**Background**

People who do their hair and make-up at a table need a mirror that they can set to their own eye height. Between uses the glass gathers dust and finger marks. We want a tilting vanity mirror that stands on a table and has a cover for its glass. It will be sold to homes with dark red-brown wooden furniture in a folk-craft style, and must look at home there.

**Goals**

- Show at least 140 x 210 mm of clear glass.
- Tilt at least 30 degrees each way from upright, and stay at any angle between.
- Withstand a 3 N push at the top edge of the mirror, in any direction, without slipping or tipping over.
- Let one hand at that top edge change the angle without tipping the stand.
- Let one hand open the cover without tipping the stand. The cover must stay shut at any angle the mirror can reach, and stay at least 2 mm from the glass.
- Let the owner replace broken glass with household tools.

**Constraints**

- Table space: 310 mm wide, 210 mm deep and 440 mm high, both shut and in use.
- Mass: 1.8 kg at most, as it is often carried to another room.
- Indoor use at 30 to 70% relative humidity. The mirror must still hold its angle after a change of season without being readjusted.
- Volume: 200 a year.
- The maker is a small furniture workshop. It has no moulds or dies for this product and will not have any made.

## Design

**1. Loads that size the stand and pivot**

The 3 N push at the top edge sets the base's depth and the pivots' grip. I hang the mirror 13 mm above its middle, so that with slack pivots it returns to near upright. The top edge is then 133 mm from the axis.

- Push: 3 N x 0.133 m = 0.40 N m.
- Weight at 30 degrees: 0.9 kg x 9.81 x 0.013 m x sin 30° = 0.06 N m.
- The pivots must hold 0.46 N m.

Tipping is worst with the cover off, at about 1.49 kg or 14.6 N. With a 205 mm deep base and the top edge at 396 mm, the stand tips at 14.6 x 102.5 / 396 = 3.8 N. Leaning back 30 degrees and pushed forward and up, it tips at about 3.5 N, as the lever grows to 414 mm. A base 190 mm deep would tip at about 3.2 N in that pose, and one 165 mm deep would have no margin even upright.

**2. Two uprights, not a back strut**

A strut behind the frame has fewer pieces, but leans the mirror one way only. Two uprights let it tilt both ways. The axis is 263 mm above the table and the frame's lower edge swings 159 mm below it, more than 11 mm clear of the stretcher.

Past about 40 degrees the frame's lower edge would go beyond the 210 mm depth. So an ash peg in each stile, 14 mm above the axis, runs in a notch in the upright's head and ends the swing at 32 degrees each way. An error of 0.3 mm in peg or notch shifts that by 1.5 degrees. At a stop, a push square to the frame has a lever of 300 mm about the base's edge, and with the cover on it tips the stand at 16 x 106 / 300 = 5.7 N. The notch's side meets the peg 14 x cos 32° = 11.9 mm above the axis, so the pegs take up to 5.7 x 133 / 11.9 = 64 N, or 23 MPa in bending if one peg takes it all. Ash carries several times that. The notches are open at the top, so the frame slides in from above.

The width adds up as 157 of visible glass, 2 x 27 of frame, and 2 x (1 gap + 11 upright + 21 knob) = 277 mm.

The base is an open ring of 28 mm square rails. A solid plinth would fill the 209 x 149 mm opening and add about 0.6 kg, taking the mass from 1.6 kg past the limit.

**3. Friction that can be eased**

A preset friction pivot needs no knobs. But one that holds 0.46 N m takes 0.46 / 0.133 = 3.5 N at the top edge to start it from upright, and the stand tips at 3.8 N. A season changes the grip by far more than that 0.3 N. So each side gets a knob: ease, tilt, snug.

Each knob is a nut on an M5 stud fixed in the frame. It squeezes its own upright between two leather washers, so the uprights are not drawn together. Four leather faces rub at a mean radius of 5.2 mm. At 100 N per stud and an assumed friction factor of 0.4, they hold 4 x 100 x 0.4 x 0.0052 = 0.83 N m.

Wood shrinks, and I allow 0.12 mm at each upright. Leather alone gives about 0.14 mm at 100 N, so that shrinkage would leave some 14 N and 0.12 N m. A wave washer in the knob adds 0.2 mm of give. About 65 N and 0.54 N m then remain.

A quarter turn back is 0.2 mm. It leaves about 40 N and 0.33 N m, or 2.9 N at the top edge including the weight.

**4. Tilting must not unscrew the knobs**

If the outer leather rubbed on the knob, each tilt would turn the knob on its thread. A stainless washer with a flatted hole therefore sits between them, on two flats of the stud. It takes the drag into the stud, and the knob turns with the frame. The flats also take a 4 mm spanner, which draws the studs and frees the frame.

The frame's weight rests on the stud's plain 6.7 mm journal in a 7 mm bore, 7.5 mm long. No thread touches the upright.

**5. One frame section for glass and cover**

The 24 mm depth is a stack from the back: 1 recess, 4 back panel, 1.5 squeezed foam, 3 glass, 4 lip, 10 cover, 0.5 recess. The lip hides 7.5 mm of the glass edge. The glass has 1.5 mm of room all round, with felt at the middle of each side, so moving wood does not load it. Eight screws hold the back panel, which comes off for reglazing.

**6. A cover on a tongue and magnets**

A hinged door would reach about 260 mm from the centre line when folded back, against 155 mm allowed. A cover pressed into the opening would rely on two glued rings, some 256 mm high, agreeing within tenths in every season.

The cover therefore lifts off. A tongue on its lower edge stands in a groove in the frame, and one pair of magnets holds its top against the lip. They sit 0.6 mm apart and hold about 1.6 N. Even face down, past the stops, the 145 g cover would load them with only 0.7 N.

The magnets are 251 mm above the cover's lower edge and the pull is 151 mm above it. Opening takes 1.6 x 251 / 151 = 2.7 N, plus about 0.2 N for the cover's weight at a 10 degree lean. Magnets 0.4 mm apart would hold 2 N. If they then came 0.2 mm closer, opening would take up to 4.9 N with the mirror leaning back 30 degrees, where the stand tips at about 5.4 N. The pull is only 10 mm above the tilt axis, so opening the cover hardly turns the frame.

**7. Wood and joints**

Ash is strong enough for slim posts and takes a red-brown stain. The panels are 4 mm veneered plywood, which does not swell against its surround. Mitres glue poorly on their own, so every frame and base corner has a spline.

A 3 N sideways push at the top, shared by two foot tenons without help from the stretcher, gives 1.5 N x 368 mm / 314 mm³ = 1.8 MPa at the relieved tenon root. Ash carries many times that.

**Making, at 200 a year**

- Base rails: sawn mitres; routed edges, blind spline slots and round-ended mortises.
- Uprights and stretcher: routed from 11 mm board on both faces. Inner corners keep the cutter's radius.
- Frame members: sawn mitres, rebated and slotted from the back, then moulded from the face. The stiles are drilled on edge.
- Cover rim: sawn mitres, rebated from the back, rounded from the face.
- Panels, pull and corner splines: routed. Base splines: cut from plywood. Pegs: sawn from dowel.
- Knobs: turned and drilled, then given eight flats.
- Studs: turned from free-cutting steel, threaded, flats milled, zinc plated.
- Leather, felt, foam and stainless washers: cut from sheet, without dies.
- Bought: glass, brass inserts, magnets, wave washers, wood screws.

**Assembly**

1. Glue the base as two corners with their splines, then join them.
2. Glue the stretcher between the uprights, and the uprights into the base.
3. Glue the frame and its splines; bond in inserts, stop pegs, inner leathers and magnet.
4. From behind, lay in felt, glass, foam and back panel; drive the screws.
5. Slide the frame down between the uprights, which spring a few tenths, with its pegs in their notches.
6. Fit the outer leathers, studs, keyed washers, wave washers and knobs.
7. Glue up the cover with its pull and magnet, and set it in.

**Check against the brief**

The model does not yet have the cover holder named below.

- Clear glass: met, 157 x 238 mm against 140 x 210.
- Tilt range: met, 32 degrees each way to the stops, and still about 31 with an error of 0.3 mm, against 30.
- Holding 3 N: to be tested. Calculated 0.83 N m, or 0.54 after shrinkage, against 0.46. Held behind the frame, the cover sits some 24 mm further back and adds 0.145 x 9.81 x 0.024 x cos 30° = 0.03 N m, which makes 0.49. The bare base must also grip the table, which takes a friction factor of 0.21.
- Tipping at the top edge: to be tested. With the cover off, calculated 3.8 N upright and about 3.5 N at 30 degrees.
- Changing the angle by hand: to be tested. About 2.9 N eased, against 3.5 to 3.8 N to tip. Left snug, the pivots take 0.83 / 0.133 = 6.2 N and the stand tips first. Whether both knobs may be eased beforehand is still to be asked of the buyer; if not, the pivots must change.
- Opening the cover: to be tested. About 2.9 N; up to 2 x 251 / 151 + 0.6 = 3.9 N with the magnets 0.2 mm closer and the mirror leaning back 30 degrees. In that pose the stand tips at about 5.4 N.
- Cover staying shut: to be tested. At 0.6 mm apart the magnets hold 1.6 N, against 0.7 N face down, but their hold at 0.8 mm is not yet known.
- Cover to glass: met, 4 mm against 2.
- Reglazing: met, with a screwdriver. The foam border is stuck to the old pane and is renewed with it.
- Space: met when shut, 277 x 205 x 396 mm against 310 x 210 x 440, but missed in use, as the cover laid beside the stand makes 277 + 174 = 451 mm. Before release the frame's back must get a holder for it, whose grip at every tilt has to be worked out. The stops keep the tilted frame within the base's depth.
- Mass: met as drawn, 1.6 kg against 1.8. The cover holder's mass is still to be added.
- Change of season: to be tested with the holding torque.
- Appearance: not shown yet. The ash is stained red-brown and lacquered, but a finished sample must be judged beside such furniture.
- No moulds or dies: met, as every piece is sawn, routed, turned, cut from sheet or bought.

**Trade-offs**

- The magnets' hold depends strongly on their gap.
- The cover overlaps the lip but has no seal, so fine dust can get in.
- The notches for the stops show from above in the uprights' heads.
- The flats leave about three fifths of the stud's thread inside the knob.
- Knobs, uprights and stretcher each need a second set-up.

design.py (build123d, millimetres) builds the pieces and their assembly, and ends with product, the parts list, where each made piece names the folder of its shop programs.

FILE: design.py
"""Tilting table mirror with a lift-off cover."""
from functools import cache

from build123d import *


WOOD = "ash"
GLUE = 0.2  # play in glued joints
EDGE_ROOM = 0.4  # round panels and blind splines, so that they never hold a mitre open
PLY = 4  # panels and splines
BOTTOM, RIGHT, TOP, LEFT = 0, 90, 180, 270  # the sides of a mitred ring

# Base
BASE, RAIL = (265, 205), 28
BASE_R, BASE_EASE = 4, 2
BISCUIT_R, BISCUIT_DEPTH, BISCUIT_SHIFT = 12.5, 9, 2  # blind splines, set toward the inner corner
BISCUIT_Z = (RAIL - PLY) / 2

# Frame: insets count from its outer edge, heights from its back
FRAME, MEMBER = (211, 292), 18
FRAME_T = 24
FRAME_R, OPENING_R = 23, 12
FRAME_ROUND, OPENING_ROUND = 10, 6
BACK_EASE = 2
BACK_INSET, BACK_R, BACK_Z = 8, 15, 5  # rebate for the back panel
LIP_INSET, LIP_R, LIP_Z, LIP_T = 27, 8, 9.5, 4
COVER_Z = LIP_Z + LIP_T
KEY_DEPTH, KEY_Z = 22, 8  # corner splines
GLASS_T, GLASS_ROOM = 3, 1.5
CUSHION = (50, 4, GLASS_ROOM)  # felt at each edge of the glass
GLASS = tuple(s - 2 * (MEMBER + GLASS_ROOM) for s in FRAME)
PAD_W, PAD_T = 7, 2  # a border of soft foam opposite the lip; drawn free, squeezed by a quarter it presses 3 kPa, 17 N in all
SCREW_D, SCREW_L, SCREW_PILOT, SCREW_HOLE, SCREW_SINK = 2, 16, 1.4, 2.2, 4  # countersunk wood screws for the back panel
SCREW_INSET, SCREW_ROW = 13, (-60, 60)  # two in each member
PILOT_Z = BACK_Z - PLY + SCREW_L + 0.5

# Cover: it stands on the bottom rail with its tongue in a groove, and a magnet catch holds its top against the lip
GAP, TOP_GAP, RIM = 0.5, 0.8, 12
COVER = (FRAME[0] - 2 * (MEMBER + GAP), FRAME[1] - 2 * MEMBER - TOP_GAP)
COVER_R, FIELD_R = OPENING_R - GAP, 4
RIM_ROUND, FIELD_ROUND = 5, 4
RIM_T, PULL_T = 10, 9
PANEL_INSET, PANEL_R = 8, 6  # rebate for the cover's panel
TONGUE_L, TONGUE_H, TONGUE_T, TONGUE_Z = 80, 3, 3, 1  # set in from the cover's back, so that it swings in the groove
GROOVE_DEPTH, GROOVE_W, GROOVE_R = TONGUE_H + 0.5, TONGUE_Z + TONGUE_T + 0.3, 12.5  # it runs out in the cutter's arc
MAGNET_D, MAGNET_T, MAGNET_HOLE, MAGNET_DEPTH = 4, 1.5, 4.1, 1.8  # shut, the two sit 0.6 apart
MAGNET_INSET = 23  # from the frame's top edge
MAGNET_Y = FRAME[1] / 2 - MAGNET_INSET
COVER_MAGNET_Y = MAGNET_Y + TOP_GAP / 2
PULL_RISE, PULL_SLANT, PULL_EASE = 23, -35, 1
GOURD = [(15, 0), (7, 8), (-3, 5), (-7.5, 4.4), (-14.5, 3), (-18, 1.5)]  # half of the pull, from its foot to its stalk
PEG_D, PEG_HOLE, PEG_DEPTH = 4, 4.1, 6  # stock dowel
PEG_L = PLY + PEG_DEPTH - 0.5

# Stand: an upright's heights count from the top of the base
BOARD, BOARD_ROUND = 11, 3
PIVOT_Z, PIVOT_RISE, TILT = 263, 13, 10  # the axis lies above the frame's middle; the frame leans back
HEAD_Y, HEAD_R = PIVOT_Z - RAIL, 21
NECK = 10
BELLY = [(21, 200), (30, 178), (39, 65)]  # the post bows forward
FRONT_LOBES = [[(53, 50), (55, 30)], [(65, 18), (65, 0)]]
HOLLOW = [(5, 130), (-18, 46)]  # its hollow back edge
BACK_LOBES = [[(-38, 43), (-51, 29)], [(-63, 18), (-65, 0)]]
NICK_R = 2  # sharp nicks keep the cutter's radius
STRETCHER_Y = 35
CREST = [(0, 15), (32, 20), (51, 23), (73, 23), (83, 26), (93, 29)]  # the stretcher's edge: hollow, shoulder, end
MORTISE, MORTISE_ROOM, RELIEF = 6, 0.5, 4
TENON_NIP = 1.2  # a tenon's corners run so far into the mortise's two round ends, which locate it
FOOT_TENON, STRETCHER_TENON = (60, 15), (40, 7)  # width and length; only tenons are glued, so the foot can swell
CHEEK = (BOARD - MORTISE + GLUE) / 2

# Tilt stops: a peg in each stile runs in a notch in its upright's head, open at the top so that the frame slides in
STOP_RISE, SWING = 14, 32  # the peg's height above the axis; it meets the notch's sides just past the swing, at 32.4 degrees
STOP_NOTCH, STOP_FLOOR, STOP_DEPTH = (19, 15), 9, 3.5  # width and height, floor above the axis, depth in the inner face

# Pivots: each knob squeezes its upright between two leathers; snug they hold 0.8 N m, and eased a quarter turn 0.3 N m.
# The stud turns with the frame, and its flats carry a keyed washer and so the knob along: tilting does not work the thread.
STUD_D, STUD_PITCH, STUD_FLATS = 5, 0.8, 4  # M5; the flats also take a spanner, which draws the stud and frees the frame
STUD_FAST, JOURNAL_L, STUD_FREE, STUD_THREAD = 10, 10, 14, 11.5  # frame's end, journal, knob's end and its thread
STUD_L = STUD_FAST + JOURNAL_L + STUD_FREE
JOURNAL_D, BORE = 6.7, 7  # the journal's shoulder is tightened on the frame's insert with 1.5 N m
UNDERCUT_D, UNDERCUT_W = 3.8, 1.5
PIVOT_DEPTH = 11  # from the frame's back
INSERT_D, INSERT_L, SEAT_D = 7, 12, 7.1  # knurled, and bonded down on a flat floor, so that they do not split stile or knob
WASHER_D, WASHER_BORE, WASHER_T = 13.5, 7.3, 2
KEYED_D, KEYED_T, KEYED_PLAY = 13, 1.5, 0.15
RECESS_D, STILE_RECESS, HEAD_RECESS = 14, 1, WASHER_T + KEYED_T  # flat seats that locate and hide the washers
WAVE_D, WAVE_BORE, WAVE_T = 10, 5.3, 0.5  # DIN 137 form A, 1 high when free and drawn flat; it keeps the friction when the knob is eased
POCKET_D, POCKET_DEPTH = 10.5, 0.8  # the knob's rim lands on the keyed washer before the wave washer is flat
KNOB_L, KNOB_NECK_D, KNOB_D, KNOB_FLATS = 21, 13.5, 24, 22
COVE_FROM, COVE_TO, COVE_R, KNOB_SHOULDER = 5, 11, 9, 19
BUTTON_D, BUTTON_EASE = 17, 1
SHOULDER_X = FRAME[0] / 2 - STILE_RECESS
INNER_X = SHOULDER_X + WASHER_T
KNOB_X = INNER_X + BOARD
ENGAGED = SHOULDER_X + JOURNAL_L + STUD_FREE - KNOB_X - POCKET_DEPTH  # the stud's length in the knob's insert
MORTISE_INSET = BASE[0] / 2 - INNER_X - BOARD / 2


def arched(size, inset, radius):
    """An outline set in from size, with round top corners."""
    with BuildSketch() as outline:
        Rectangle(size[0] - 2 * inset, size[1] - 2 * inset)
        if radius:
            fillet(outline.vertices().group_by(Axis.Y)[-1], radius)
    return outline.sketch


def length(size, side):
    return size[side in (LEFT, RIGHT)]


def seat(size, side):
    """A member's place in its ring. By itself it lies along x, with its outer edge on y = 0."""
    return Rot(Z=side) * Pos(0, -size[side in (BOTTOM, TOP)] / 2)


def mitred(ring, size, side):
    with BuildPart() as member:
        add(ring.moved(seat(size, side).inverse()))
        for hand in (-1, 1):
            split(bisect_by=Plane((hand * length(size, side) / 2, 0, 0), z_dir=(-hand, -1, 0)))
    return member.part


def face_of(part):
    return part.faces().sort_by(Axis.Z)[-1]


def biscuit(play):
    """Two arcs that meet on a mitre, which runs along x."""
    with BuildSketch() as lens:
        for hand, mode in ((1, Mode.ADD), (-1, Mode.INTERSECT)):
            with Locations((0, hand * (BISCUIT_R - BISCUIT_DEPTH))):
                Circle(BISCUIT_R - play, mode=mode)
    return lens.sketch


BISCUITS = [seat(BASE, side) * Pos(length(BASE, side) / 2 - RAIL / 2 - BISCUIT_SHIFT, RAIL / 2 + BISCUIT_SHIFT) * Rot(Z=-45)
            for side in (BOTTOM, RIGHT, TOP, LEFT)]


@cache
def base_ring():
    with BuildPart() as ring:
        with BuildSketch():
            RectangleRounded(*BASE, BASE_R)
            add(arched(BASE, RAIL, 0), mode=Mode.SUBTRACT)
        extrude(amount=RAIL)
        fillet(face_of(ring).edges(), BASE_EASE)
        with BuildSketch(Plane.XY.offset(BISCUIT_Z)):
            with Locations(BISCUITS):
                add(biscuit(0))
        extrude(amount=PLY + GLUE, mode=Mode.SUBTRACT)
    return ring.part


def make_long_rail():
    return mitred(base_ring(), BASE, BOTTOM)


def make_side_rail():
    with BuildPart() as rail:
        add(mitred(base_ring(), BASE, RIGHT))
        with BuildSketch(Plane((0, MORTISE_INSET, RAIL))):
            SlotCenterToCenter(FOOT_TENON[0] - TENON_NIP, MORTISE)
        extrude(amount=-FOOT_TENON[1] - MORTISE_ROOM, mode=Mode.SUBTRACT)
    return rail.part


def make_base_spline():
    with BuildPart() as spline:
        extrude(biscuit(EDGE_ROOM), amount=PLY)
    return spline.part


def upright_outline(front):
    """A round head, a bowed post and a lobed foot, on a tenon that is relieved at its root. front is 1 or -1 along x."""
    x, y = FOOT_TENON[0] / 2, -FOOT_TENON[1]
    neck = HEAD_Y - (HEAD_R**2 - NECK**2) ** 0.5
    with BuildSketch() as outline:
        with BuildLine():
            ThreePointArc((-NECK, neck), (0, HEAD_Y + HEAD_R), (NECK, neck))
            shoulder = ThreePointArc((NECK, neck), *BELLY[:2])
            TangentArc(*BELLY[1:], tangent=shoulder % 1)
            ThreePointArc((-NECK, neck), *HOLLOW)
            for hand, waist, (upper, lower) in ((1, BELLY[-1], FRONT_LOBES), (-1, HOLLOW[-1], BACK_LOBES)):
                ThreePointArc(waist, *upper)
                ThreePointArc(upper[-1], *lower)
                Line(lower[-1], (hand * x, 0))
                TangentArc((hand * x, 0), (hand * x, -RELIEF), tangent=(-hand, 0))
                Line((hand * x, -RELIEF), (hand * x, y))
            Line((-x, y), (x, y))
        make_face()
        nicks = [(NECK, neck), (-NECK, neck), BELLY[-1], HOLLOW[-1], FRONT_LOBES[0][-1], BACK_LOBES[0][-1]]
        fillet([outline.vertices().sort_by_distance(nick)[0] for nick in nicks], NICK_R)
    return outline.sketch.rotate(Axis.Y, 90 - 90 * front)


def upright(front):
    """Its inner face lies uppermost."""
    with BuildPart() as board:
        extrude(upright_outline(front), amount=BOARD, dir=(0, 0, 1))
        fillet([e for f in board.faces().filter_by(Plane.XY) for e in f.edges() if e.center().Y > 1], BOARD_ROUND)
        with Locations((0, 0, 0), (0, 0, BOARD)):
            Box(*FOOT_TENON, 2 * CHEEK, align=(Align.CENTER, Align.MAX, Align.CENTER), mode=Mode.SUBTRACT)
        with BuildSketch(Plane((0, STRETCHER_Y, BOARD))):
            SlotCenterToCenter(STRETCHER_TENON[0] - TENON_NIP, MORTISE, rotation=90)
        extrude(amount=-STRETCHER_TENON[1] - MORTISE_ROOM, mode=Mode.SUBTRACT)
        with BuildSketch(Plane((0, HEAD_Y + STOP_FLOOR, BOARD))):
            RectangleRounded(*STOP_NOTCH, NICK_R, align=(Align.CENTER, Align.MIN))
        extrude(amount=-STOP_DEPTH, mode=Mode.SUBTRACT)
        with Locations(Plane((0, HEAD_Y, 0), z_dir=(0, 0, -1))):
            CounterBoreHole(BORE / 2, RECESS_D / 2, HEAD_RECESS)
    return board.part


def make_right_upright():
    return upright(1)


def make_left_upright():
    return upright(-1)


def stretcher_outline():
    """The same wave above and below, and a relieved tenon at each end."""
    x, y = INNER_X + STRETCHER_TENON[1], STRETCHER_TENON[0] / 2
    with BuildSketch() as outline:
        with BuildLine():
            for low, middle, high in (CREST[:3], CREST[3:]):
                TangentArc(low, middle, tangent=(1, 0))
                TangentArc(high, middle, tangent=(-1, 0))
            Line(*CREST[2:4])
            Polyline(CREST[-1], (INNER_X, CREST[-1][1]), (INNER_X, y))
            TangentArc((INNER_X, y), (INNER_X + RELIEF, y), tangent=(0, -1))
            Polyline((INNER_X + RELIEF, y), (x, y), (x, 0))
            mirror(about=Plane.YZ)
            mirror(about=Plane.XZ)
        make_face()
    return outline.sketch


def make_stretcher():
    with BuildPart() as stretcher:
        extrude(stretcher_outline(), amount=BOARD, dir=(0, 0, 1))
        fillet([e for f in stretcher.faces().filter_by(Plane.XY) for e in f.edges() if abs(e.center().X) < INNER_X - 1], BOARD_ROUND)
        with Locations((0, 0, 0), (0, 0, BOARD)), GridLocations(2 * INNER_X + STRETCHER_TENON[1], 0, 2, 1):
            Box(STRETCHER_TENON[1], STRETCHER_TENON[0], 2 * CHEEK, mode=Mode.SUBTRACT)
    return stretcher.part


KEYS = [seat(FRAME, side) * Pos(length(FRAME, side) / 2, 0) for side in (RIGHT, TOP, LEFT, BOTTOM)]
SCREW_PLACES = [seat(FRAME, side) * Pos(x, SCREW_INSET) * Rot(X=180) for side in (RIGHT, TOP, LEFT, BOTTOM) for x in SCREW_ROW]


@cache
def frame_ring():
    with BuildPart() as ring:
        with BuildSketch():
            add(arched(FRAME, 0, FRAME_R))
            add(arched(FRAME, LIP_INSET, LIP_R), mode=Mode.SUBTRACT)
        extrude(amount=FRAME_T)
        fillet(ring.faces().sort_by(Axis.Z)[0].outer_wire().edges(), BACK_EASE)
        extrude(arched(FRAME, BACK_INSET, BACK_R), amount=BACK_Z, mode=Mode.SUBTRACT)
        extrude(arched(FRAME, MEMBER, 0), amount=LIP_Z, mode=Mode.SUBTRACT)
        with BuildSketch(Plane.XY.offset(COVER_Z)):
            add(arched(FRAME, MEMBER, OPENING_R))
        extrude(amount=FRAME_T - COVER_Z, mode=Mode.SUBTRACT)
        fillet(face_of(ring).outer_wire().edges(), FRAME_ROUND)
        fillet(face_of(ring).inner_wires()[0].edges(), OPENING_ROUND)
        with BuildSketch(Plane.XY.offset(KEY_Z)):
            with Locations(KEYS):
                Rectangle(3 * KEY_DEPTH, 2 * KEY_DEPTH, rotation=45)
        extrude(amount=PLY + GLUE, mode=Mode.SUBTRACT)
        for hand in (-1, 1):
            with Locations(Plane((hand * FRAME[0] / 2, PIVOT_RISE, PIVOT_DEPTH), z_dir=(hand, 0, 0))):
                CounterBoreHole(SEAT_D / 2, RECESS_D / 2, STILE_RECESS, STILE_RECESS + INSERT_L)
            with Locations(Plane((hand * FRAME[0] / 2, PIVOT_RISE + STOP_RISE, PIVOT_DEPTH), z_dir=(hand, 0, 0))):
                Hole(PEG_HOLE / 2, PEG_DEPTH)
        with Locations(SCREW_PLACES):
            Hole(SCREW_PILOT / 2, PILOT_Z)
        with BuildSketch(Plane((0, MEMBER - FRAME[1] / 2 - GROOVE_DEPTH + GROOVE_R, COVER_Z))):
            SlotCenterToCenter(TONGUE_L, 2 * GROOVE_R)
        extrude(amount=GROOVE_W, mode=Mode.SUBTRACT)
        with Locations((0, MAGNET_Y, COVER_Z)):
            Hole(MAGNET_HOLE / 2, MAGNET_DEPTH)
    return ring.part


def make_frame_top_rail():
    return mitred(frame_ring(), FRAME, TOP)


def make_frame_bottom_rail():
    return mitred(frame_ring(), FRAME, BOTTOM)


def make_frame_left_stile():
    return mitred(frame_ring(), FRAME, LEFT)


def make_frame_right_stile():
    return mitred(frame_ring(), FRAME, RIGHT)


def corner_spline(radius):
    """It fills a corner's slot, flush with the frame's edges."""
    depth = KEY_DEPTH - GLUE
    with BuildPart() as spline:
        with BuildSketch() as outline:
            Polygon((0, 0), (depth, depth), (-depth, depth), align=None)
            if radius:
                fillet(outline.vertices().sort_by_distance((0, 0, 0))[0], radius)
        extrude(amount=PLY)
    return spline.part


def make_round_spline():
    return corner_spline(FRAME_R)


def make_square_spline():
    return corner_spline(0)


def make_glass():
    with BuildPart() as glass:
        extrude(arched(GLASS, 0, 0), amount=GLASS_T)
    return glass.part


def make_backing_pad():
    with BuildPart() as pad:
        with BuildSketch():
            add(arched(GLASS, 0, 0))
            add(arched(GLASS, PAD_W, 0), mode=Mode.SUBTRACT)
        extrude(amount=PAD_T)
    return pad.part


def make_back_panel():
    with BuildPart() as panel:
        extrude(arched(FRAME, BACK_INSET + EDGE_ROOM, BACK_R), amount=PLY)
        with Locations(SCREW_PLACES):
            CounterSinkHole(SCREW_HOLE / 2, SCREW_SINK / 2, counter_sink_angle=90)
    return panel.part


def make_back_screw():
    r = SCREW_D / 2
    with BuildPart() as screw:
        with BuildSketch(Plane.XZ):
            Polygon((0, 0), (0, -SCREW_L), (r, SCREW_D - SCREW_L), (r, r - SCREW_SINK / 2), (SCREW_SINK / 2, 0), align=None)
        revolve(axis=Axis.Z)
    return screw.part


@cache
def rim_ring():
    with BuildPart() as ring:
        with BuildSketch():
            add(arched(COVER, 0, COVER_R))
            add(arched(COVER, RIM, FIELD_R), mode=Mode.SUBTRACT)
        extrude(amount=RIM_T)
        extrude(arched(COVER, PANEL_INSET, PANEL_R), amount=PLY, mode=Mode.SUBTRACT)
        fillet(face_of(ring).outer_wire().edges(), RIM_ROUND)
        fillet(face_of(ring).inner_wires()[0].edges(), FIELD_ROUND)
        with BuildSketch(Plane((0, -COVER[1] / 2 - TONGUE_H, TONGUE_Z))):
            Rectangle(TONGUE_L + 2 * TONGUE_H, TONGUE_H, align=(Align.CENTER, Align.MIN))
            with GridLocations(TONGUE_L + 2 * TONGUE_H, 0, 2, 1):
                Circle(TONGUE_H, mode=Mode.SUBTRACT)
        extrude(amount=TONGUE_T)
        with Locations((0, COVER_MAGNET_Y)):
            Hole(MAGNET_HOLE / 2, MAGNET_DEPTH)
    return ring.part


def make_cover_top_rim():
    return mitred(rim_ring(), COVER, TOP)


def make_cover_bottom_rim():
    return mitred(rim_ring(), COVER, BOTTOM)


def make_cover_left_rim():
    return mitred(rim_ring(), COVER, LEFT)


def make_cover_right_rim():
    return mitred(rim_ring(), COVER, RIGHT)


def make_cover_panel():
    with BuildPart() as panel:
        extrude(arched(COVER, PANEL_INSET + EDGE_ROOM, PANEL_R), amount=PLY)
        with Locations((0, PULL_RISE, PLY)):
            Hole(PEG_HOLE / 2)
    return panel.part


def make_magnet():
    with BuildPart() as magnet:
        Cylinder(MAGNET_D / 2, MAGNET_T, align=(Align.CENTER, Align.CENTER, Align.MIN))
    return magnet.part


def make_felt_strip():
    with BuildPart() as strip:
        Box(*CUSHION, align=(Align.CENTER, Align.MIN, Align.MIN))
    return strip.part


def make_pull():
    with BuildPart() as pull:
        with BuildSketch():
            with BuildLine():
                heading = (0, 1)
                for start, end in zip(GOURD, GOURD[1:]):
                    heading = TangentArc(start, end, tangent=heading) % 1
                mirror(about=Plane.XZ)
                TangentArc(end, (end[0], -end[1]), tangent=heading)
            make_face()
        extrude(amount=PULL_T, dir=(0, 0, 1))
        fillet(face_of(pull).edges(), PULL_EASE)
        Hole(PEG_HOLE / 2, PEG_DEPTH)
    return pull.part


def make_peg():
    with BuildPart() as peg:
        Cylinder(PEG_D / 2, PEG_L, align=(Align.CENTER, Align.CENTER, Align.MIN))
    return peg.part


def make_knob():
    with BuildPart() as knob:
        with BuildSketch(Plane.XZ) as section:
            with BuildLine():
                neck, head = (KNOB_NECK_D / 2, COVE_FROM), (KNOB_D / 2, COVE_TO)
                RadiusArc(neck, head, COVE_R)
                Polyline(head, (KNOB_D / 2, KNOB_SHOULDER), (BUTTON_D / 2, KNOB_SHOULDER), (BUTTON_D / 2, KNOB_L),
                         (0, KNOB_L), (0, 0), (KNOB_NECK_D / 2, 0), neck)
            make_face()
            fillet(section.vertices().group_by(Axis.Y)[-1].sort_by(Axis.X)[-1], BUTTON_EASE)
        revolve(axis=Axis.Z)
        with BuildSketch():
            RegularPolygon(KNOB_FLATS / 2, 8, major_radius=False, rotation=22.5)
        extrude(amount=KNOB_L, mode=Mode.INTERSECT)
        Hole(SEAT_D / 2, POCKET_DEPTH + INSERT_L)
        Hole(POCKET_D / 2, POCKET_DEPTH)
    return knob.part


def sleeve(outside, bore, height):
    with BuildPart() as ring:
        with BuildSketch():
            Circle(outside / 2)
            Circle(bore / 2, mode=Mode.SUBTRACT)
        extrude(amount=height)
    return ring.part


def make_friction_washer():
    return sleeve(WASHER_D, WASHER_BORE, WASHER_T)


def make_keyed_washer():
    with BuildPart() as washer:
        with BuildSketch():
            Circle(KEYED_D / 2)
            with BuildSketch(mode=Mode.SUBTRACT):
                Circle((STUD_D + KEYED_PLAY) / 2)
                Rectangle(KEYED_D, STUD_FLATS + KEYED_PLAY, mode=Mode.INTERSECT)
        extrude(amount=KEYED_T)
    return washer.part


def make_wave_washer():
    return sleeve(WAVE_D, WAVE_BORE, WAVE_T)


def make_insert():
    return sleeve(INSERT_D, STUD_D, INSERT_L)

def make_pivot_stud():
    upward = (Align.CENTER, Align.CENTER, Align.MIN)
    with BuildPart() as stud:
        Cylinder(STUD_D / 2, STUD_L, align=upward)
        chamfer(stud.edges().filter_by(GeomType.CIRCLE), (STUD_D - UNDERCUT_D) / 2)
        with Locations((0, 0, STUD_FAST - UNDERCUT_W)):
            add(sleeve(JOURNAL_D, UNDERCUT_D, UNDERCUT_W), mode=Mode.SUBTRACT)
        with Locations((0, 0, STUD_FAST)):
            Cylinder(JOURNAL_D / 2, JOURNAL_L, align=upward)
        with Locations((0, 0, STUD_L - STUD_FREE)), GridLocations(0, STUD_FLATS + STUD_D, 1, 2):
            Box(STUD_D, STUD_D, STUD_FREE, align=upward, mode=Mode.SUBTRACT)
    return stud.part


if __name__ == "__main__":
    swing = Pos(0, 0, PIVOT_Z) * Rot(X=90 - TILT)
    frame = swing * Pos(0, -PIVOT_RISE, -PIVOT_DEPTH)
    cover = frame * Pos(0, -TOP_GAP / 2, COVER_Z)
    pane = frame * Pos(0, 0, LIP_Z - GLASS_T)
    pivots = [swing * Rot(Y=turn) for turn in (90, -90)]  # z points outward: right, left
    keys = [frame * corner * Pos(0, 0, KEY_Z + GLUE / 2) * Rot(Z=45) for corner in KEYS]
    back = frame * Pos(0, 0, BACK_Z - PLY)
    catch = [frame * Pos(0, MAGNET_Y, COVER_Z) * Rot(X=turn) * Pos(0, 0, -MAGNET_DEPTH) for turn in (0, 180)]  # in the lip, in the cover
    pegs = [cover * Pos(0, PULL_RISE, 0), *[place * Pos(0, STOP_RISE, FRAME[0] / 2 - PEG_DEPTH) for place in pivots]]  # in the pull, in the stiles
    post = Pos(0, INNER_X + BOARD, RAIL) * Rot(X=90)
    long_rail, side_rail, base_spline = make_long_rail(), make_side_rail(), make_base_spline()
    round_spline, square_spline, screw, cushion = make_round_spline(), make_square_spline(), make_back_screw(), make_felt_strip()
    insert, stud, washer, wave, knob = make_insert(), make_pivot_stud(), make_friction_washer(), make_wave_washer(), make_knob()
    keyed, magnet, peg = make_keyed_washer(), make_magnet(), make_peg()

    assembly = Compound(children=[
        *[seat(BASE, side) * long_rail for side in (BOTTOM, TOP)],  # Long rail
        *[seat(BASE, side) * side_rail for side in (RIGHT, LEFT)],  # Side rail
        *[place * Pos(0, 0, BISCUIT_Z + GLUE / 2) * base_spline for place in BISCUITS],  # Base spline
        Rot(Z=-90) * post * make_right_upright(),  # Right upright-1
        Rot(Z=90) * post * make_left_upright(),  # Left upright-1
        Pos(0, BOARD / 2, RAIL + STRETCHER_Y) * Rot(X=90) * make_stretcher(),  # Stretcher-1
        frame * seat(FRAME, TOP) * make_frame_top_rail(),  # Frame top rail-1
        frame * seat(FRAME, BOTTOM) * make_frame_bottom_rail(),  # Frame bottom rail-1
        frame * seat(FRAME, LEFT) * make_frame_left_stile(),  # Frame left stile-1
        frame * seat(FRAME, RIGHT) * make_frame_right_stile(),  # Frame right stile-1
        *[place * round_spline for place in keys[:2]],  # Round spline
        *[place * square_spline for place in keys[2:]],  # Square spline
        *[frame * seat(FRAME, side) * Pos(0, MEMBER, LIP_Z) * Rot(X=-90) * cushion for side in (RIGHT, TOP, LEFT, BOTTOM)],  # Felt strip
        pane * make_glass(),  # Mirror glass-1
        pane * Pos(0, 0, -PAD_T) * make_backing_pad(),  # Backing pad-1
        back * make_back_panel(),  # Back panel-1
        *[back * place * screw for place in SCREW_PLACES],  # Back screw
        cover * seat(COVER, TOP) * make_cover_top_rim(),  # Cover top rim-1
        cover * seat(COVER, BOTTOM) * make_cover_bottom_rim(),  # Cover bottom rim-1
        cover * seat(COVER, LEFT) * make_cover_left_rim(),  # Cover left rim-1
        cover * seat(COVER, RIGHT) * make_cover_right_rim(),  # Cover right rim-1
        cover * make_cover_panel(),  # Cover panel-1
        *[place * magnet for place in catch],  # Magnet
        *[place * peg for place in pegs],  # Peg
        cover * Pos(0, PULL_RISE, PLY) * Rot(Z=PULL_SLANT) * make_pull(),  # Pull-1
        *[place * Pos(0, 0, x) * insert for x in (SHOULDER_X - INSERT_L, KNOB_X + POCKET_DEPTH) for place in pivots],  # Insert
        *[place * Pos(0, 0, SHOULDER_X - STUD_FAST) * stud for place in pivots],  # Pivot stud
        *[place * Pos(0, 0, x) * washer for x in (SHOULDER_X, KNOB_X - HEAD_RECESS) for place in pivots],  # Friction washer
        *[place * Pos(0, 0, KNOB_X - KEYED_T) * keyed for place in pivots],  # Keyed washer
        *[place * Pos(0, 0, KNOB_X) * wave for place in pivots],  # Wave washer
        *[place * Pos(0, 0, KNOB_X) * knob for place in pivots],  # Knob
    ])

    STAIN, VENEER = "rosewood", "mahogany"  # the tones of red-brown stain under lacquer, on ash and on veneer
    SOLID = ["Long rail", "Side rail", "Right upright", "Left upright", "Stretcher",
             "Frame top rail", "Frame bottom rail", "Frame left stile", "Frame right stile",
             "Round spline", "Square spline", "Cover top rim", "Cover bottom rim", "Cover left rim", "Cover right rim", "Pull", "Knob"]
    MADE = {**dict.fromkeys(SOLID, (WOOD, STAIN)), "Peg": (WOOD, WOOD), "Base spline": ("plywood", "plywood"),
            "Back panel": ("plywood", VENEER), "Cover panel": ("plywood", VENEER), "Backing pad": ("foam", "grey foam"),
            "Felt strip": ("felt", "brown felt"), "Friction washer": ("leather", "dark brown leather"),
            "Keyed washer": ("stainless steel 304", "stainless steel")}
    AXIS, OUT, UP = [0, 0, PIVOT_Z], Plane(frame).z_dir, Plane(frame).y_dir
    ACROSS = Vector(1, 0, 0)
    MEMBERS = ["Frame right stile-1", "Frame top rail-1", "Frame left stile-1", "Frame bottom rail-1"]
    RIMS = ["Cover right rim-1", "Cover top rim-1", "Cover left rim-1", "Cover bottom rim-1"]
    RAILS = ["Long rail-1", "Side rail-1", "Long rail-2", "Side rail-2"]
    SPLINES = ["Round spline-1", "Round spline-2", "Square spline-1", "Square spline-2"]
    FELTS = [f"Felt strip-{n}" for n in (1, 2, 3, 4)]
    SCREWS = [f"Back screw-{n + 1}" for n in range(len(SCREW_PLACES))]
    HANDS = [(1, "Right", ACROSS), (2, "Left", -ACROSS)]
    OUTWARD = [ACROSS, UP, -ACROSS, -UP]
    TIP, HEEL = 8, (cover * Pos(0, -COVER[1] / 2, RIM_T - RIM_ROUND + 0.5)).position  # the cover tips out about its lower edge
    LIFT = UP.rotate(Axis.X, TIP)

    def thread(male, start, end):
        return {"male": male, "d": STUD_D, "pitch": STUD_PITCH, "from": [0, 0, start], "to": [0, 0, end]}

    def put(copy, way, travel=30):
        return {"put": [copy], "from": Vector(way).normalized(), "travel": travel}

    product = {
        "name": "Tilting table mirror with cover",
        "yearly": 200,
        "pieces": {
            **{name: {"folder": name.lower().replace(" ", "_"), "material": material, "finish": finish} for name, (material, finish) in MADE.items()},
            "Mirror glass": {"bought": f"silvered mirror glass {GLASS[0]:g} x {GLASS[1]:g} x {GLASS_T}, edges ground", "material": "glass", "finish": "chrome", "grams": 326},
            # the insert's knurl and the screw's slot are not drawn
            "Back screw": {"bought": f"WOOD {SCREW_D}x{SCREW_L}"},
            "Insert": {"bought": f"knurled brass insert M{STUD_D} x {INSERT_L}", "material": "brass", "finish": "brass", "threads": [thread(False, 0, INSERT_L)]},
            "Magnet": {"bought": f"MAGNET {MAGNET_D}x{MAGNET_T}"},
            "Wave washer": {"bought": "DIN137 M5"},
            "Pivot stud": {"folder": "pivot_stud", "material": "free-cutting steel 11SMnPb30", "finish": "zinc steel",
                           "threads": [thread(True, 0, STUD_FAST - UNDERCUT_W), thread(True, STUD_L - STUD_THREAD, STUD_L)]}},
        "bodies": {
            "stand": RAILS,
            "frame": [*MEMBERS, *SPLINES, *FELTS, *SCREWS, "Mirror glass-1", "Backing pad-1", "Back panel-1", "Magnet-1", "Peg-2", "Peg-3",
                      *[f"{piece}-{n}" for piece in ("Insert", "Friction washer", "Pivot stud", "Keyed washer", "Wave washer") for n in (1, 2)]],
            "cover": [*RIMS, "Cover panel-1", "Magnet-2", "Peg-1", "Pull-1"],
            **{f"{hand} knob": [f"Knob-{n}", f"Insert-{n + 2}"] for n, hand, _ in HANDS}},
        "joins": [[a, b, "glue"] for a, b in [
            *[(ring[k - 1], ring[k]) for ring in (RAILS, MEMBERS, RIMS) for k in range(4)],
            *[(f"Base spline-{k + 1}", RAILS[(k + j) % 4]) for k in range(4) for j in (0, 1)],
            *[(SPLINES[k], MEMBERS[(k + j) % 4]) for k in range(4) for j in (0, 1)],
            *zip(FELTS, MEMBERS), *[(rim, "Cover panel-1") for rim in RIMS],
            # only the tenons are glued; the shoulders bear dry
            *[(f"{hand} upright-1", mate) for n, hand, _ in HANDS for mate in (f"Side rail-{n}", "Stretcher-1")],
            # on the studs the glue is a drop of low-strength thread lock, which a spanner undoes cold
            *[(f"Insert-{n}", f"Pivot stud-{n}") for n, _, _ in HANDS],
            # inserts and magnets are bonded with epoxy, the leathers with contact glue; the pad is self-adhesive
            *[(f"{piece}-{n}", f"Frame {hand.lower()} stile-1") for n, hand, _ in HANDS for piece in ("Insert", "Friction washer")],
            *[pair for n, hand, _ in HANDS for pair in ((f"Insert-{n + 2}", f"Knob-{n}"), (f"Friction washer-{n + 2}", f"{hand} upright-1"))],
            ("Magnet-1", "Frame top rail-1"), ("Magnet-2", "Cover top rim-1"), ("Backing pad-1", "Mirror glass-1"),
            *[(f"Peg-{n + 1}", f"Frame {hand.lower()} stile-1") for n, hand, _ in HANDS],
            ("Peg-1", "Cover panel-1"), ("Peg-1", "Pull-1"), ("Pull-1", "Cover panel-1")]],
        "joints": [
            # the pegs end its swing; both knobs clamp, each its own upright between two washers, and one pair is named
            {"name": "tilt", "type": "hinge", "on": "stand", "moves": "frame", "at": AXIS, "axis": ACROSS,
             "range": [TILT - SWING, TILT + SWING], "holds_by": ["Friction washer-1", "Right upright-1"]},
            # shut, the cover is held by tongue and magnets; the hand tips it off them, lifts it out of the groove and lays it aside
            {"name": "cover", "type": "turn-slide", "on": "frame", "moves": "cover", "at": HEEL, "axis": LIFT, "about": ACROSS,
             "range": {"turn": [0, TIP], "slide": [0, COVER[1]]}, "after": {"cover.turn": TIP}, "comes_out": True, "holds_by": "hand"},
            *[{"name": f"{hand} knob", "type": "screw", "on": "frame", "moves": f"{hand} knob", "at": Vector(AXIS) + way * KNOB_X, "axis": way,
               "pitch": STUD_PITCH, "range": [0, 360 * ENGAGED / STUD_PITCH], "comes_out": True} for _, hand, way in HANDS]],
        "order": [
            put("Long rail-1", (0, 0, 1)), put("Base spline-1", (1, 1, 0)), put("Side rail-1", (1, 1, 0)),
            put("Base spline-2", (-1, 1, 0)), put("Base spline-4", (-1, 1, 0)),
            {"group": "far corner", "steps": [{"put": ["Long rail-2"]}, put("Base spline-3", (-1, -1, 0)), put("Side rail-2", (-1, -1, 0))]},
            put("@far corner", (-1, 1, 0)),
            {"group": "stand", "steps": [{"put": ["Stretcher-1"]}, *[put(f"{hand} upright-1", way) for _, hand, way in HANDS]]},
            put("@stand", (0, 0, 1)),
            {"group": "frame", "steps": [
                {"put": MEMBERS[:1]}, *[put(member, way) for member, way in zip(MEMBERS[1:], OUTWARD[1:])],
                *[put(SPLINES[k], OUTWARD[k] + OUTWARD[(k + 1) % 4]) for k in range(4)],
                *[put(f"{piece}-{n}", way) for n, _, way in HANDS for piece in ("Insert", "Friction washer")], put("Magnet-1", OUT),
                *[put(f"Peg-{n + 1}", way) for n, _, way in HANDS],
                {"put": FELTS, "from": -OUT, "travel": 20},
                put("Mirror glass-1", -OUT), put("Backing pad-1", -OUT), put("Back panel-1", -OUT), {"put": SCREWS, "from": -OUT, "travel": 20}]},
            put("@frame", UP, 220),
            *[put(f"{piece}-{n + k}", way) for piece, k in (("Friction washer", 2), ("Pivot stud", 0), ("Keyed washer", 0), ("Wave washer", 0)) for n, _, way in HANDS],
            *[step for n, _, way in HANDS for step in (
                {"group": f"knob {n}", "steps": [{"put": [f"Knob-{n}"]}, put(f"Insert-{n + 2}", -way)]}, put(f"@knob {n}", way))],
            {"group": "cover", "steps": [{"put": ["Cover panel-1"]}, *[put(rim, way) for rim, way in zip(RIMS, OUTWARD)],
                                         put("Peg-1", OUT), put("Pull-1", OUT), put("Magnet-2", -OUT)]},
            {**put("@cover", LIFT), "turn": {"at": HEEL, "axis": ACROSS, "angle": TIP}}],
        "show": [
            {"move": {"cover.turn": TIP}, "seconds": 0.6}, {"move": {"cover.slide": COVER[1]}, "seconds": 0.8},
            {"move": {"Right knob": 90, "Left knob": 90}, "seconds": 0.4},
            {"move": {"tilt": -20}, "seconds": 0.9}, {"move": {"tilt": 20}, "seconds": 1.1}, {"move": {"tilt": 0}, "seconds": 0.7},
            {"move": {"Right knob": 0, "Left knob": 0}, "seconds": 0.4},
            {"move": {"cover.slide": 0}, "seconds": 0.8}, {"move": {"cover.turn": 0}, "seconds": 0.6}],
        "spec": {"size": [280, 205, 400], "grams": 1600}}  # nominal; as drawn it is 396 high when upright and weighs 1.6 kg
